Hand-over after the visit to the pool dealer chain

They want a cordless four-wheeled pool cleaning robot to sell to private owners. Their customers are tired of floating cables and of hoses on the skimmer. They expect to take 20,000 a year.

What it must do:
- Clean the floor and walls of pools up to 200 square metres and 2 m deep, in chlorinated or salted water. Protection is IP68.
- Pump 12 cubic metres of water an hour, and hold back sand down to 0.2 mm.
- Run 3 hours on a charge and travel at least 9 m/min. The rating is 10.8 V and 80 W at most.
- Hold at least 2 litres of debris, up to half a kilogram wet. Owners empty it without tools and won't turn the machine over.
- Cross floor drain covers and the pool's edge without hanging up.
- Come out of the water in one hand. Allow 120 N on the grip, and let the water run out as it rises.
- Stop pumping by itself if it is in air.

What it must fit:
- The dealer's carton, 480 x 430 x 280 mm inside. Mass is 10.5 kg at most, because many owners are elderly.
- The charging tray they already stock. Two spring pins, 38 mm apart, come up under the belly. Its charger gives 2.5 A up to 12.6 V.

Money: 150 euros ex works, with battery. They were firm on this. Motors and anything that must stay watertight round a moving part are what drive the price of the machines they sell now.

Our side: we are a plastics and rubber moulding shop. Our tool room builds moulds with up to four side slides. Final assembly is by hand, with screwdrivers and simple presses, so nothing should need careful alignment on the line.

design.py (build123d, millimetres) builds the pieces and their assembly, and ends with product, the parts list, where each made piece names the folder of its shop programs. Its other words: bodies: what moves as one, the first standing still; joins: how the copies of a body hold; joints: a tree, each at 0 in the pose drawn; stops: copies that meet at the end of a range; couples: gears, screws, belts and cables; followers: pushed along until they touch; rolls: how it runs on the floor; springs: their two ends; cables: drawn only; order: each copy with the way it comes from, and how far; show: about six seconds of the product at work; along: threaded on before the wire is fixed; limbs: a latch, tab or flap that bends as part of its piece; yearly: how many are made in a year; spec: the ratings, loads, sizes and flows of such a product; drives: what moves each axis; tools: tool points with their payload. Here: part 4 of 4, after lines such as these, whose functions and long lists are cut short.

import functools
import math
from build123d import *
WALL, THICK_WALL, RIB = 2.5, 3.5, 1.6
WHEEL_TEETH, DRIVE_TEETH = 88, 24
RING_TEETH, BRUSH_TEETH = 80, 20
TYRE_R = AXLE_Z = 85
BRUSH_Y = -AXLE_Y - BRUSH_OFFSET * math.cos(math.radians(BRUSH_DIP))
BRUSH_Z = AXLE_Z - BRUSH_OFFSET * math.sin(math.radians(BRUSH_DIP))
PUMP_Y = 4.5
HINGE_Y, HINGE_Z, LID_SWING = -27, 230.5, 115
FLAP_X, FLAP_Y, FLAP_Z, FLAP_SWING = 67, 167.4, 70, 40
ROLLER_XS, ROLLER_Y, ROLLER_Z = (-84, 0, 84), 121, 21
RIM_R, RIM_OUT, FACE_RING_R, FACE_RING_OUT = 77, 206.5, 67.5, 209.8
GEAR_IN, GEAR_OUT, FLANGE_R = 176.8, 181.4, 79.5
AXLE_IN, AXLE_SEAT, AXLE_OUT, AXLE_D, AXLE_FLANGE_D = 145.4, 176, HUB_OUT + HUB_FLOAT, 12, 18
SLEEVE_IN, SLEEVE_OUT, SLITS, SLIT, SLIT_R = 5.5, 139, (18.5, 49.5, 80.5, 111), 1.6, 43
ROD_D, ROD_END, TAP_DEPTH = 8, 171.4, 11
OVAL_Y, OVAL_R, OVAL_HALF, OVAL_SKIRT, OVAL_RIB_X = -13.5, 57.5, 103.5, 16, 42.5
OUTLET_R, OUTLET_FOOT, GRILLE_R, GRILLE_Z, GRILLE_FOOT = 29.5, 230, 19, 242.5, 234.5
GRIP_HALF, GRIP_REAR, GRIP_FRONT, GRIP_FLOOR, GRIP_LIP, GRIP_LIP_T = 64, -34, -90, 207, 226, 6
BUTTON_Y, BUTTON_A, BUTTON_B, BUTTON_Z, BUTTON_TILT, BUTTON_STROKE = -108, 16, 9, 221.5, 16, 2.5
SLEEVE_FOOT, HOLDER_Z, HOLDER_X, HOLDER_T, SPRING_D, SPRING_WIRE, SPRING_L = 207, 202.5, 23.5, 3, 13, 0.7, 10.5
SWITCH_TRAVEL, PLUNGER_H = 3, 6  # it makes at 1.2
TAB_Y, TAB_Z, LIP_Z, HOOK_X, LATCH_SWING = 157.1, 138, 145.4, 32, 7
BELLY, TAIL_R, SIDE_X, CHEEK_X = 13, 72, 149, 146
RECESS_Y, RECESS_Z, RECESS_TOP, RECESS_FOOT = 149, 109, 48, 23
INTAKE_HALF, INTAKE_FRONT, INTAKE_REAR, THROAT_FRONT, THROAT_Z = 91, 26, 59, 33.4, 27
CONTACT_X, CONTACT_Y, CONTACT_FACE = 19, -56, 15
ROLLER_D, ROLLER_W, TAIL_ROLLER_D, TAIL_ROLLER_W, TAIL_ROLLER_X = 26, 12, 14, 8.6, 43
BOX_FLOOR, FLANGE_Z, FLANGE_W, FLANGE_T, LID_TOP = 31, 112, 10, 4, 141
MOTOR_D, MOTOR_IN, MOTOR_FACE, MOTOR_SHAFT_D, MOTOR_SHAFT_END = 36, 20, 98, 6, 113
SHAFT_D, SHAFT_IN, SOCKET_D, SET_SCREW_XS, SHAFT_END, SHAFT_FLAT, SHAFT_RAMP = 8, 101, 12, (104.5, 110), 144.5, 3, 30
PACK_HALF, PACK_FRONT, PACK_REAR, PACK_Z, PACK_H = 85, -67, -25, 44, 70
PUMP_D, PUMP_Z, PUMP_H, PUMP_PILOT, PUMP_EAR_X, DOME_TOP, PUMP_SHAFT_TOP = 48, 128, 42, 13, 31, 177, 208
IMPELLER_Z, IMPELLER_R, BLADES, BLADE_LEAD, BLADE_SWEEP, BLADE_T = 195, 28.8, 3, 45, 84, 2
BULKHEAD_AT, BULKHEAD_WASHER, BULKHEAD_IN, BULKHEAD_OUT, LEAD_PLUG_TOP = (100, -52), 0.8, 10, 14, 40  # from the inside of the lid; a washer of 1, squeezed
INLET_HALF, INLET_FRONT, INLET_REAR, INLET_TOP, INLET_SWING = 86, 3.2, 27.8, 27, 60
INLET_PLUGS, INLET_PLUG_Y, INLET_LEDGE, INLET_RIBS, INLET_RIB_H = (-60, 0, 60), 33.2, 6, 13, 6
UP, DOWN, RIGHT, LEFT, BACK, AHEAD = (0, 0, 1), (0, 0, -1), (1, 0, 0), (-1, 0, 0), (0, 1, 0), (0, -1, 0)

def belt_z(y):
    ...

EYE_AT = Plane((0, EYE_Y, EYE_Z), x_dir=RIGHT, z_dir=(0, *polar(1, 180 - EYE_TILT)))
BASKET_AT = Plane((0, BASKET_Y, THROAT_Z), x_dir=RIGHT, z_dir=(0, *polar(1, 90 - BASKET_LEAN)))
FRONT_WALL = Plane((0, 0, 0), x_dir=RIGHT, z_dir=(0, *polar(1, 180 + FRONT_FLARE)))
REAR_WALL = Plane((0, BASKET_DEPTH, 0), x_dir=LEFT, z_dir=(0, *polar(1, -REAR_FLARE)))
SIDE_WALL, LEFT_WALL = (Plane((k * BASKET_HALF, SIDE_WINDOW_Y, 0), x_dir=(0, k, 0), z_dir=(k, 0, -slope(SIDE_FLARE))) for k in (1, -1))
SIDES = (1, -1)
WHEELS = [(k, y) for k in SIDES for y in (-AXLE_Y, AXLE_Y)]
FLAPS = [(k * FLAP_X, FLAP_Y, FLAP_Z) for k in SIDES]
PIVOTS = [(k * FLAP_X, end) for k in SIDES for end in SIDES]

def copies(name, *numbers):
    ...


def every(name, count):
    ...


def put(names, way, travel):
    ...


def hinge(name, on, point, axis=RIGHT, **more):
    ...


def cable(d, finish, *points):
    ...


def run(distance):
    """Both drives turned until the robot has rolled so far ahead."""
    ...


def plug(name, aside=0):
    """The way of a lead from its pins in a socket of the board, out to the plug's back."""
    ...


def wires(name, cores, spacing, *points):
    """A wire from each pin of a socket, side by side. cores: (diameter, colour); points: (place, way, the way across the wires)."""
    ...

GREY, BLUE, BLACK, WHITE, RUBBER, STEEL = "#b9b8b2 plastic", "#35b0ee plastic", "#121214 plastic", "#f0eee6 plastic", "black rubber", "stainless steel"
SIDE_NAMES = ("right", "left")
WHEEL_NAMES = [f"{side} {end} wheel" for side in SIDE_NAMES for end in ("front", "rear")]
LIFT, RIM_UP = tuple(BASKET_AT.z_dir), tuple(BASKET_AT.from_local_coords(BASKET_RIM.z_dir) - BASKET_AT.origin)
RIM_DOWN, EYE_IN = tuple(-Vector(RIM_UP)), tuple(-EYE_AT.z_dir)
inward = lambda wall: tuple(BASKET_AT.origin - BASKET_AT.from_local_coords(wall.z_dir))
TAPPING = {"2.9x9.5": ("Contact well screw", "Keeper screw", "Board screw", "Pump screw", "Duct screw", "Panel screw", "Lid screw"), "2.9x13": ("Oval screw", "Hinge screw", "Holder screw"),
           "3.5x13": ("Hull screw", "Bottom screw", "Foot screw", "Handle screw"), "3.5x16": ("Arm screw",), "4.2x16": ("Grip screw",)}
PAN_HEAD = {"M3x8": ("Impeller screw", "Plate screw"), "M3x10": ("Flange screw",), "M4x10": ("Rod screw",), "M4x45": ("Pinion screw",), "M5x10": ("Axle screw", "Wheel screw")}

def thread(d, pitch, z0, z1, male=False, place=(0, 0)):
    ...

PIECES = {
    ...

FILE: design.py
    **{f"{where} washer": {"bought": f"washer DIN 9021 {size} A4", "finish": STEEL, "material": "stainless steel 316"} for where, size in (("Axle", "M5"), ("Wheel", "M5"), ("Rod", "M4"), ("Pinion", "M4"), ("Impeller", "M3"))},
    **{name: {"bought": f"{kind} {size}", "finish": STEEL} for kind, sizes in (("TAPPING", TAPPING), ("ISO7045", PAN_HEAD)) for size, names in sizes.items() for name in names},
}
PIECES["Axle"]["threads"] = [thread(5, 0.8, AXLE_IN, AXLE_IN + TAP_DEPTH), thread(5, 0.8, AXLE_OUT, AXLE_OUT - TAP_DEPTH)]

BODIES = {
    "hull": ["Lower hull-1"],  # it takes the brush rod and the thrust ring too, which float in the two brush halves
    **{name: [f"{piece}-{n}" for piece in ("Wheel", "Tyre", "Hub cap")] for n, name in enumerate(WHEEL_NAMES, 1)},
    **{f"{side} drive": [f"{piece}-{n}" for piece in ("Drive pinion", "Pinion spacer", "Pinion washer", "Pinion screw", "Drive shaft", "Gearmotor shaft", "Shaft bearing inner ring")] + copies("Set screw", 2 * n - 1, 2 * n)
       for n, side in enumerate(SIDE_NAMES, 1)},
    **{f"{side} brush": [f"{piece}-{n}" for piece in ("Brush pinion", "Brush core", "Brush sleeve")] + copies("Brush disc", 2 * n - 1, 2 * n) for n, side in enumerate(SIDE_NAMES, 1)},
    "impeller": ["Impeller-1", "Pump shaft-1", "Impeller washer-1", "Impeller screw-1"],
    "lid": ["Lid frame-1", "Lid panel-1", *every("Lid screw", 3), *every("Hinge arm", 2), *every("Hinge pin", 2), *every("Arm screw", 4)],
    "button": ["Button-1"],
    "plunger": ["Switch plunger-1"],
    "basket": ["Basket-1", "Inlet flap-1", "Front mesh-1", "Rear mesh-1", *every("Side mesh", 2), "Basket lid-1", "Top mesh-1", "Basket handle-1", *every("Handle screw", 2)],
    **{f"{side} drain flap": [f"Drain flap-{n}", *copies("Tail pin", 2 * n - 1, 2 * n)] for n, side in enumerate(SIDE_NAMES, 1)},
    **{f"tail roller {n}": [f"Tail roller-{n}"] for n in range(1, 5)},
    **{f"belly roller {n}": [f"Belly roller-{n}"] for n in range(1, 4)},
}

JOINS = [
    *([name, "Lower hull-1", "press"] for name in (*every("Bush", 4), *every("Axle", 4))),
    *([name, "Lower hull-1", "snap"] for name in ("Rear strip-1", *every("Side strip", 2), *every("Roller pin", 3))),
    *([f"Tail pin-{n}", f"Drain flap-{(n + 1) // 2}", "press"] for n in range(1, 5)),
    *([name, "Motor box-1", "press"] for name in every("Flange insert", 12)),  # knurled, and melted in with a hot tip
    *([name, "Motor box-1", "press"] for name in (*every("Shaft bearing outer ring", 2), *every("Shaft seal", 2))),
    *([name, "Heat sink-1", "press"] for name in every("Pump seal", 2)), ["Heat pad-1", "Heat sink-1", "glue"],
    *([name, "Battery pack-1", "glue"] for name in every("Pack pad", 6)),
    # Tyres and sleeves are stretched on, and the meshes are pressed into the melted frames
    *([f"{piece}-{n}", f"Wheel-{n}", how] for n in range(1, 5) for piece, how in (("Tyre", "press"), ("Hub cap", "snap"))),
    *([f"Brush disc-{n}", f"Brush core-{(n + 1) // 2}", "glue"] for n in range(1, 5)),
    *([f"{a}-{n}", f"{b}-{n}", "press"] for n in (1, 2) for a, b in (("Brush sleeve", "Brush core"), ("Hinge pin", "Hinge arm"), ("Shaft bearing inner ring", "Drive shaft"))),
    *([name, "Basket-1", "weld"] for name in ("Front mesh-1", "Rear mesh-1", *every("Side mesh", 2))),
    ["Top mesh-1", "Basket lid-1", "weld"], ["Basket lid-1", "Basket-1", "snap"], ["Inlet flap-1", "Basket-1", "snap"],
    ["Eye-1", "Front cover-1", "glue"], ["Water sensor-1", "Eye-1", "glue"],
]

JOINTS = [
    *(hinge(f"{side} drive", "hull", (k * GEAR_IN, 0, AXLE_Z)) for k, side in zip(SIDES, SIDE_NAMES)),
    *(hinge(name, "hull", (k * RIM_OUT, y, AXLE_Z)) for name, (k, y) in zip(WHEEL_NAMES, WHEELS)),
    *(hinge(f"{side} brush", "hull", (k * SLEEVE_OUT, BRUSH_Y, BRUSH_Z)) for k, side in zip(SIDES, SIDE_NAMES)),
    hinge("impeller", "hull", (0, PUMP_Y, IMPELLER_Z), UP),
    hinge("lid", "hull", (0, HINGE_Y, HINGE_Z), range=[0, LID_SWING], after={"latch": LATCH_SWING}, holds_by="hand"),
    {"name": "button", "type": "slide", "on": "hull", "moves": "button", "at": [0, BUTTON_Y, BUTTON_Z], "axis": list(DOWN), "range": [0, BUTTON_STROKE]},
    {"name": "plunger", "type": "slide", "on": "hull", "moves": "plunger", "at": [0, BUTTON_Y, HOLDER_Z], "axis": list(DOWN), "range": [0, SWITCH_TRAVEL]},
    {"name": "basket", "type": "slide", "on": "hull", "moves": "basket", "at": list(BASKET_AT.origin), "axis": list(LIFT), "range": [0, 160], "comes_out": True,
     "holds_by": "hand", "after": {"latch": LATCH_SWING, "lid": LID_SWING}},
    *(hinge(f"{side} drain flap", "hull", place, range=[0, FLAP_SWING], holds_by="load") for side, place in zip(SIDE_NAMES, FLAPS)),
    *(hinge(f"tail roller {n}", f"{SIDE_NAMES[x < 0]} drain flap", (x + end * TAIL_ROLLER_X, FLAP_Y, FLAP_Z)) for n, (x, end) in enumerate(PIVOTS, 1)),
    *(hinge(f"belly roller {n}", "hull", (x, ROLLER_Y, ROLLER_Z)) for n, x in enumerate(ROLLER_XS, 1)),
]


def brush_half(n):
    way = SIDES[n - 1]
    return {"group": f"brush half {n}", "steps": [{"put": [f"Brush core-{n}"]}, put(f"Brush sleeve-{n}", (way, 0, 0), 140), put(f"Brush disc-{2 * n - 1}", (way, 0, 0), 20), put(f"Brush disc-{2 * n}", (-way, 0, 0), 20)]}


def both_sides(name, travel, out=1):
    """Two steps: the right copy from the right, the left one from the left; out=-1 from the middle."""
    return [put(f"{name}-{n}", (k * out, 0, 0), travel) for n, k in enumerate(SIDES, 1)]


def drive_steps(n):
    """The bearing is pressed onto its shaft on the bench, and into the box by its outer ring; the motor slides into the shaft from inside."""
    k = SIDES[n - 1]
    way = (k, 0, 0)
    shaft = [{"put": [f"Drive shaft-{n}"]}, put([f"Shaft bearing inner ring-{n}", f"Shaft bearing outer ring-{n}"], way, 30)]
    motor = [{"put": [f"Gearmotor-{n}", f"Gearmotor shaft-{n}"]}, put(f"Motor plate-{n}", way, 20), put(copies("Plate screw", *range(4 * n - 3, 4 * n + 1)), way, 20)]
    return [{"group": f"shaft {n}", "steps": shaft}, put(f"@shaft {n}", way, 35), put(f"Shaft seal-{n}", way, 25),
            {"group": f"motor {n}", "steps": motor}, {"put": [f"@motor {n}"], "path": [[k * (SHAFT_IN - MOTOR_SHAFT_END - 1), 0, 0], [0, 0, 50]]}]


def wheel_steps(n, k):
    way = (k, 0, 0)
    return [{"group": f"wheel {n}", "steps": [{"put": [f"Wheel-{n}"]}, put(f"Tyre-{n}", way, 35)]},
            put(f"@wheel {n}", way, 45), put(f"Wheel washer-{n}", way, 20), put(f"Wheel screw-{n}", way, 25), put(f"Hub cap-{n}", way, 20)]


ORDER = [
    {"put": ["Lower hull-1"]},
    put(["Rear strip-1", *every("Side strip", 2)], DOWN, 15),
    *(step for n in range(1, 4) for step in ({"group": f"roller {n}", "steps": [{"put": [f"Belly roller-{n}"]}, put(f"Roller pin-{n}", RIGHT, 25)]}, put(f"@roller {n}", DOWN, 25))),
    *(step for n in (1, 2) for step in ({"group": f"flap {n}", "steps": [{"put": [f"Drain flap-{n}"]}, put(f"Tail pin-{2 * n - 1}", RIGHT, 30), put(f"Tail pin-{2 * n}", LEFT, 30), put(f"Tail roller-{2 * n - 1}", LEFT, 15), put(f"Tail roller-{2 * n}", RIGHT, 15)]}, put(f"@flap {n}", BACK, 30))),
    put(every("Pivot keeper", 4), BACK, 15), put(every("Keeper screw", 4), BACK, 15),
    put(copies("Axle", 1, 2), RIGHT, 35), put(copies("Axle", 3, 4), LEFT, 35),
    *({"put": [f"Axle {piece}-{n}"], "path": [[-25 * k, 0, 0], [0, -120, -60] if y < 0 else [0, 0, 130]]} for n, (k, y) in enumerate(WHEELS, 1) for piece in ("washer", "screw")),
    {"group": "sealed box", "steps": [
        {"put": ["Motor box-1"]}, put(every("Flange insert", 12), UP, 10),
        put(every("Contact seal", 2), DOWN, 10), put(every("Contact", 2), DOWN, 25),
        *(put(every(name, 2), UP, 80) for name in ("Contact seat nut", "Ring terminal", "Contact washer", "Contact nut")),
        *drive_steps(1), *drive_steps(2), put(every("Set screw", 4), UP, 30),
        {"group": "pack", "steps": [{"put": ["Battery pack-1"]}, put(copies("Pack pad", 1, 4), UP, 10), put("Pack pad-2", RIGHT, 10), put("Pack pad-5", LEFT, 10), put(copies("Pack pad", 3, 6), BACK, 10)]},
        put("@pack", UP, 70), put("Gasket-1", UP, 10),
        {"group": "box lid", "steps": [
            {"put": ["Box lid-1"]}, put(every("Bulkhead washer", 2), DOWN, 30), put(every("Bulkhead socket", 2), DOWN, 45), put(every("Bulkhead nut", 2), UP, 15),
            {"group": "heat sink", "steps": [{"put": ["Heat sink-1"]}, put("Pump seal-1", UP, 12), put("Pump seal-2", UP, 12), put("Heat sink seal-1", UP, 12), put("Heat pad-1", DOWN, 10)]},
            put("@heat sink", DOWN, 80), put(["Pump motor-1", "Pump shaft-1"], DOWN, 100), put(every("Pump screw", 2), DOWN, 45), put("Controller board-1", DOWN, 30), put(every("Board screw", 4), DOWN, 40)]},
        put("@box lid", UP, 20), put(every("Flange screw", 12), UP, 15),
        put("Impeller-1", UP, 20), put("Impeller washer-1", UP, 10), put("Impeller screw-1", UP, 12), put("Duct-1", UP, 30), put(every("Duct screw", 2), UP, 60)]},
    put("@sealed box", UP, 170), put(every("Foot screw", 4), DOWN, 25),
    put("Bottom cover-1", DOWN, 15), put([*every("Bottom screw", 4), "Contact well screw-1"], DOWN, 20),
    put(copies("Bush", 1, 3), RIGHT, 40), put(copies("Bush", 2, 4), LEFT, 40),
    put("Upper hull-1", UP, 150), put(every("Hull screw", 4), UP, 30),
    put(every("Lead plug", 2), UP, 60), put("Float-1", UP, 95),  # while the top lies beside the hull, on the loops of its leads
    {"group": "basket", "steps": [
        {"put": ["Basket-1"]}, put("Inlet flap-1", LIFT, 10), put("Front mesh-1", inward(FRONT_WALL), 10), put("Rear mesh-1", inward(REAR_WALL), 10),
        put("Side mesh-1", inward(SIDE_WALL), 10), put("Side mesh-2", inward(LEFT_WALL), 10),
        {"group": "basket lid", "steps": [{"put": ["Basket lid-1"]}, put("Top mesh-1", RIM_DOWN, 10), put("Basket handle-1", RIM_UP, 10), put(every("Handle screw", 2), RIM_DOWN, 20)]},
        put("@basket lid", RIM_UP, 12)]},
    put("@basket", LIFT, 210),
    {"group": "top", "steps": [
        {"put": ["Front cover-1"]}, put("Eye-1", EYE_IN, 15), put("Water sensor-1", EYE_IN, 15),
        {"group": "panel", "steps": [
            {"put": ["Front panel-1"]}, put("Button-1", DOWN, 25), put("Button spring-1", DOWN, 15),
            {"group": "switch", "steps": [{"put": ["Switch holder-1"]}, put(["Switch-1", "Switch plunger-1"], UP, 20), put("Switch nut-1", DOWN, 18)]},
            put("@switch", DOWN, 15), put(every("Holder screw", 2), DOWN, 15)]},
        put("@panel", UP, 30), put(every("Panel screw", 6), DOWN, 15),
        *(step for n in (1, 2) for step in ({"group": f"arm {n}", "steps": [{"put": [f"Hinge arm-{n}"]}, put(f"Hinge pin-{n}", RIGHT, 22)]}, put(f"@arm {n}", DOWN, 60))),
        put("Oval insert-1", DOWN, 50), put(every("Oval screw", 6), DOWN, 15), put(every("Hinge keeper", 2), DOWN, 50), put(every("Hinge screw", 4), DOWN, 50),
        {"group": "lid", "steps": [{"put": ["Lid frame-1"]}, put("Lid panel-1", UP, 45), put(every("Lid screw", 3), DOWN, 15)]},
        put("@lid", UP, 50), put(every("Arm screw", 4), DOWN, 20)]},
    put("@top", UP, 95), put(every("Grip screw", 2), DOWN, 220),
    put("Brush pinion-1", RIGHT, 50), brush_half(1), put("@brush half 1", LEFT, 15), put("Centre support-1", LEFT, 10), brush_half(2), put("@brush half 2", DOWN, 100),
    put("Brush pinion-2", LEFT, 50), put("Brush rod-1", RIGHT, 350), *both_sides("Rod washer", 12), *both_sides("Rod screw", 18),
    *both_sides("Drive pinion", 50), *both_sides("Pinion spacer", 40), *both_sides("Pinion washer", 12), *both_sides("Pinion screw", 50),
    *(step for n, (k, _) in enumerate(WHEELS, 1) for step in wheel_steps(n, k)),
]

# Rails: the pack gives 10.8 V and up to 15 A (the pump's peak and the two gearmotors together are 12 A) through two pins a pole of plug J1 (VH, 10 A a pin) and fuse F1, 15 A. MOSFETs Q1 and Q2 switch it to the motors.
# Each motor has its own driver and Hall sensors. Its wires bring supply, speed and direction, and return the tacho pulses:
# right and left gearmotor 1.4 A, to which U1 holds them (plugs XH, fuses 3 A), pump 4.6 A rated and 9.2 A peak (plug VH, fuse 10 A). Shunts R4 to R6 in the returns tell controller U1 of a jam, the pump's through amplifier U4. There are no brakes.
# 80 W is the rating, with all motors at their rated torque. At work the pump takes 2.9 A for 12 cubic metres an hour, and each gearmotor 0.5 A: 43 W, or 3.4 h from nine tenths of the pack. U1 ends the run at 9.6 V, before the robot falls under 9 m/min.
# Regulator U2 gives 3.3 V, 50 mA to U1, U4, the water sensor, and gyro and accelerometer U3, by which the robot knows a wall, its tilt and its heading.
# The button's switch turns on Q4, which feeds U2, and U1 holds it on. At the next press U1 cuts all drives by Q1 and Q2, and lets Q4 go: switched off, nothing draws on the pack. The water sensor stops the pump in air.
# Charging: the mains charger gives the contacts 2.5 A up to 12.6 V, and wakes U1. U1 closes Q6 and Q7, back to back, only while the pack's thermistor shows 0 to 45 C, in pulses on a flat pack,
# and opens them for good when the pack rests at 12.5 V. It opens them each second to see that the charger is still there; open, they keep the contacts dead in the water.
# The loops let the box lid be lifted to its plugs, and the top be laid aside. The switch and the sensor plug into sockets in the box lid, so the box stays sealed.
CABLES = [
    # Each gearmotor: supply, speed, direction, tacho and return, 0.35 mm2
    *(wire for k, side in zip(SIDES, SIDE_NAMES) for wire in wires(
        f"{side} motor", [(1.4, colour) for colour in ("red", "blue", "white", "yellow", "black")], 1.5,
        ((k * 32, -10, 122), (-k, 0.2, -0.5), (0, k, 0)), ((k * 16, -9, 100), DOWN, (0, k, 0)), ((k * 16, -10, 58), DOWN, (0, k, 0)), ((k * 31, -12, 41), (k, 0, 0), (0, k, 0)),
        ((k * 46, 1, 41), BACK, LEFT), ((k * 30, 14, 43), (-k, 0, 0.2), (0, -k, 0)), ((k * 10, 9, 66), UP, (0, -k, 0)), ((k * MOTOR_IN, 4, AXLE_Z), (k, 0, 0.3), (0, -k, 0)))),
    # The pump: return and supply of 1.3 mm2, and tacho and speed between them
    *wires("pump", ((2.2, "black"), (1.4, "yellow"), (1.4, "blue"), (2.2, "red")), 2, ((14, 1, 116), BACK, RIGHT), ((12, 13, PUMP_Z), UP, RIGHT)),
    # The pack: two wires of 1.3 mm2 a pole, and the thermistor's between them
    *wires("battery", ((2.2, "red"), (2.2, "red"), (1.4, "white"), (2.2, "black"), (2.2, "black")), 2.6, ((0, 2, 116), (0, 1, -0.7), RIGHT), ((0, 15, 96), DOWN, RIGHT),
           ((0, 15, 68), DOWN, RIGHT), ((0, 2, 54), AHEAD, RIGHT), ((0, -11, 70), UP, RIGHT), ((0, PACK_REAR, 88), AHEAD, RIGHT)),
    *(cable(1.8, colour, *plug("charge", 2 * k), ((2 * k - 24, -2, 124), BACK), ((-38, 14 + 2 * k, 118), LEFT), ((-50 - 2 * k, 1, 112), AHEAD), ((-36, -16 - 2 * k, 108), RIGHT),
            ((k * 2 - 12, -19, 90), DOWN), ((k * 8 - 3, -19, 52), (0.3 * k, 0, -1)), ((k * 17, -31, 38.5), AHEAD),
            ((k * CONTACT_X, CONTACT_Y + 13, BOX_FLOOR + THICK_WALL + 4), AHEAD)) for k, colour in zip(SIDES, ("red plastic", "black plastic"))),
    *(cable(3, "white plastic", *plug(name), ((k * 76, -11, 123), (k, 0, -0.3)), ((k * 98, -34, 112), (0.2 * k, -1, 0)), ((k * BULKHEAD_AT[0], BULKHEAD_AT[1], LID_TOP - THICK_WALL - BULKHEAD_IN), UP))
      for k, name in zip(SIDES, ("switch", "eye"))),
    *(cable(3.5, RUBBER, ((k * BULKHEAD_AT[0], BULKHEAD_AT[1], LID_TOP - THICK_WALL + LEAD_PLUG_TOP), UP),
            ((k * 103, -72, 205), AHEAD), ((k * 107, -96, 176), (0, -0.4, -1)), ((k * 104, -122, 146), (-0.4 * k, -1, -0.6)), ((k * 74, -138, 138), (-k, 0, 0)), *end)
      for k, end in ((1, [((22, -118, 146), (-1, 0.4, 0.5)), ((0, BUTTON_Y, HOLDER_Z - 18), UP)]),
                     (-1, [((-36, -106, 140), (1, 0.3, 0.3)), ((-8, -113, 155), (0.5, -1, 0.4)), (tuple(EYE_AT.from_local_coords((0, 0, -14))), tuple(EYE_AT.z_dir))]))),
]

product = {
    "name": "Cordless four-wheeled pool cleaning robot",
    "yearly": 20000,
    "pieces": PIECES,
    "bodies": BODIES,
    "joins": JOINS,
    "joints": JOINTS,
    "limbs": [
        {"name": "latch", "of": "Lid frame-1", "box": [[-50, RECESS_Y + 2, TAB_Z - 1], [50, TAB_Y + 16, belt_z(TAB_Y) - 1.5]], "at": [0, TAB_Y + 0.55, belt_z(TAB_Y) - 1.5], "axis": list(RIGHT), "range": [0, LATCH_SWING]},
        {"name": "inlet flap", "of": "Inlet flap-1", "box": [[-INLET_HALF - 3, 0, INLET_TOP - 1], [INLET_HALF + 3, INLET_REAR, INLET_TOP + INLET_RIB_H + 1]],
         "at": list(BASKET_AT.from_local_coords((0, INLET_REAR, INLET_TOP + 0.4))), "axis": list(LEFT), "range": [0, INLET_SWING]}],
    "stops": [{"joint": "lid", "at": LID_SWING, "between": ["Hinge arm-1", "Front cover-1"]},
              {"joint": "button", "at": 0, "between": ["Button-1", "Front panel-1"]}, {"joint": "button", "at": BUTTON_STROKE, "between": ["Button-1", "Switch holder-1"]},
              {"joint": "basket", "at": 0, "between": ["Basket-1", "Lower hull-1"]}],
    "followers": [{"joint": "plunger", "between": ["Switch plunger-1", "Button-1"], "toward": -1}],
    "couples": [*({"follows": name, "drive": f"{SIDE_NAMES[n > 2]} drive", "ratio": -DRIVE_TEETH / WHEEL_TEETH, "between": [f"Wheel-{n}", f"Drive pinion-{(n + 1) // 2}"]} for n, name in enumerate(WHEEL_NAMES, 1)),
                *({"follows": f"{side} brush", "drive": f"{side} front wheel", "ratio": RING_TEETH / BRUSH_TEETH, "between": [f"Brush pinion-{n}", f"Wheel-{2 * n - 1}"]} for n, side in enumerate(SIDE_NAMES, 1))],
    # Speeds are those at the pack's 10.8 V. Peaks are the motors' own; U1 holds the gearmotors to their rated torque.
    "drives": [*({"joint": f"{side} drive", "by": [f"Gearmotor-{n}", f"Gearmotor shaft-{n}"], "rated": 1.2, "peak": 2.4, "speed": 420} for n, side in enumerate(SIDE_NAMES, 1)),
               {"joint": "impeller", "by": ["Pump motor-1", "Pump shaft-1"], "rated": 0.13, "peak": 0.26, "speed": 15120}],
    "springs": [{"copy": "Button spring-1", "from": ["hull", [0, BUTTON_Y, HOLDER_Z + 2]], "to": ["button", [0, BUTTON_Y, HOLDER_Z + 2 + SPRING_L]]}],
    "rolls": {"along": list(AHEAD), "wheels": [[name, f"Tyre-{n}"] for n, name in enumerate(WHEEL_NAMES, 1)], "driven_by": "right front wheel"},
    "tools": [{"on": "Basket-1", "at": [0, 75, 80], "payload_kg": 0.5}],
    "cables": CABLES,
    "order": ORDER,
    "show": [{"move": {"button": BUTTON_STROKE}, "seconds": 0.3}, {"move": {"button": 0}, "seconds": 0.3},
             {"move": {**run(400), "impeller": 3600, "inlet flap": INLET_SWING}, "seconds": 2.4, "steady": True},
             {"move": {**run(200), "impeller": 5400}, "seconds": 1.2, "steady": True},
             {"move": {"inlet flap": 0}, "seconds": 0.1},
             {"move": {"latch": LATCH_SWING}, "seconds": 0.2}, {"move": {"lid": LID_SWING}, "seconds": 1}, {"move": {"basket": 120}, "seconds": 0.8}, {"move": {"basket": 0}, "seconds": 0.6}],
    "spec": {"size": [430, 380, 250], "grams": 9500, "volts": 10.8, "watts": 80, "ip": 68, "run_hours": 3,
             "loads": [{"on": "Front panel-1", "newtons": 120, "way": list(UP), "at": [0, OVAL_Y - OVAL_R - 1.5, GRIP_LIP]}],  # lifted out wet by its grip
             "flows": [{"of": "water", "bar": 0.02, "in": [0, (INTAKE_FRONT + INTAKE_REAR) / 2, BELLY + 2], "out": [OUTLET_R / 4, PUMP_Y + OUTLET_R / 4, GRILLE_Z], "open": {"inlet flap": INLET_SWING}}]},
}
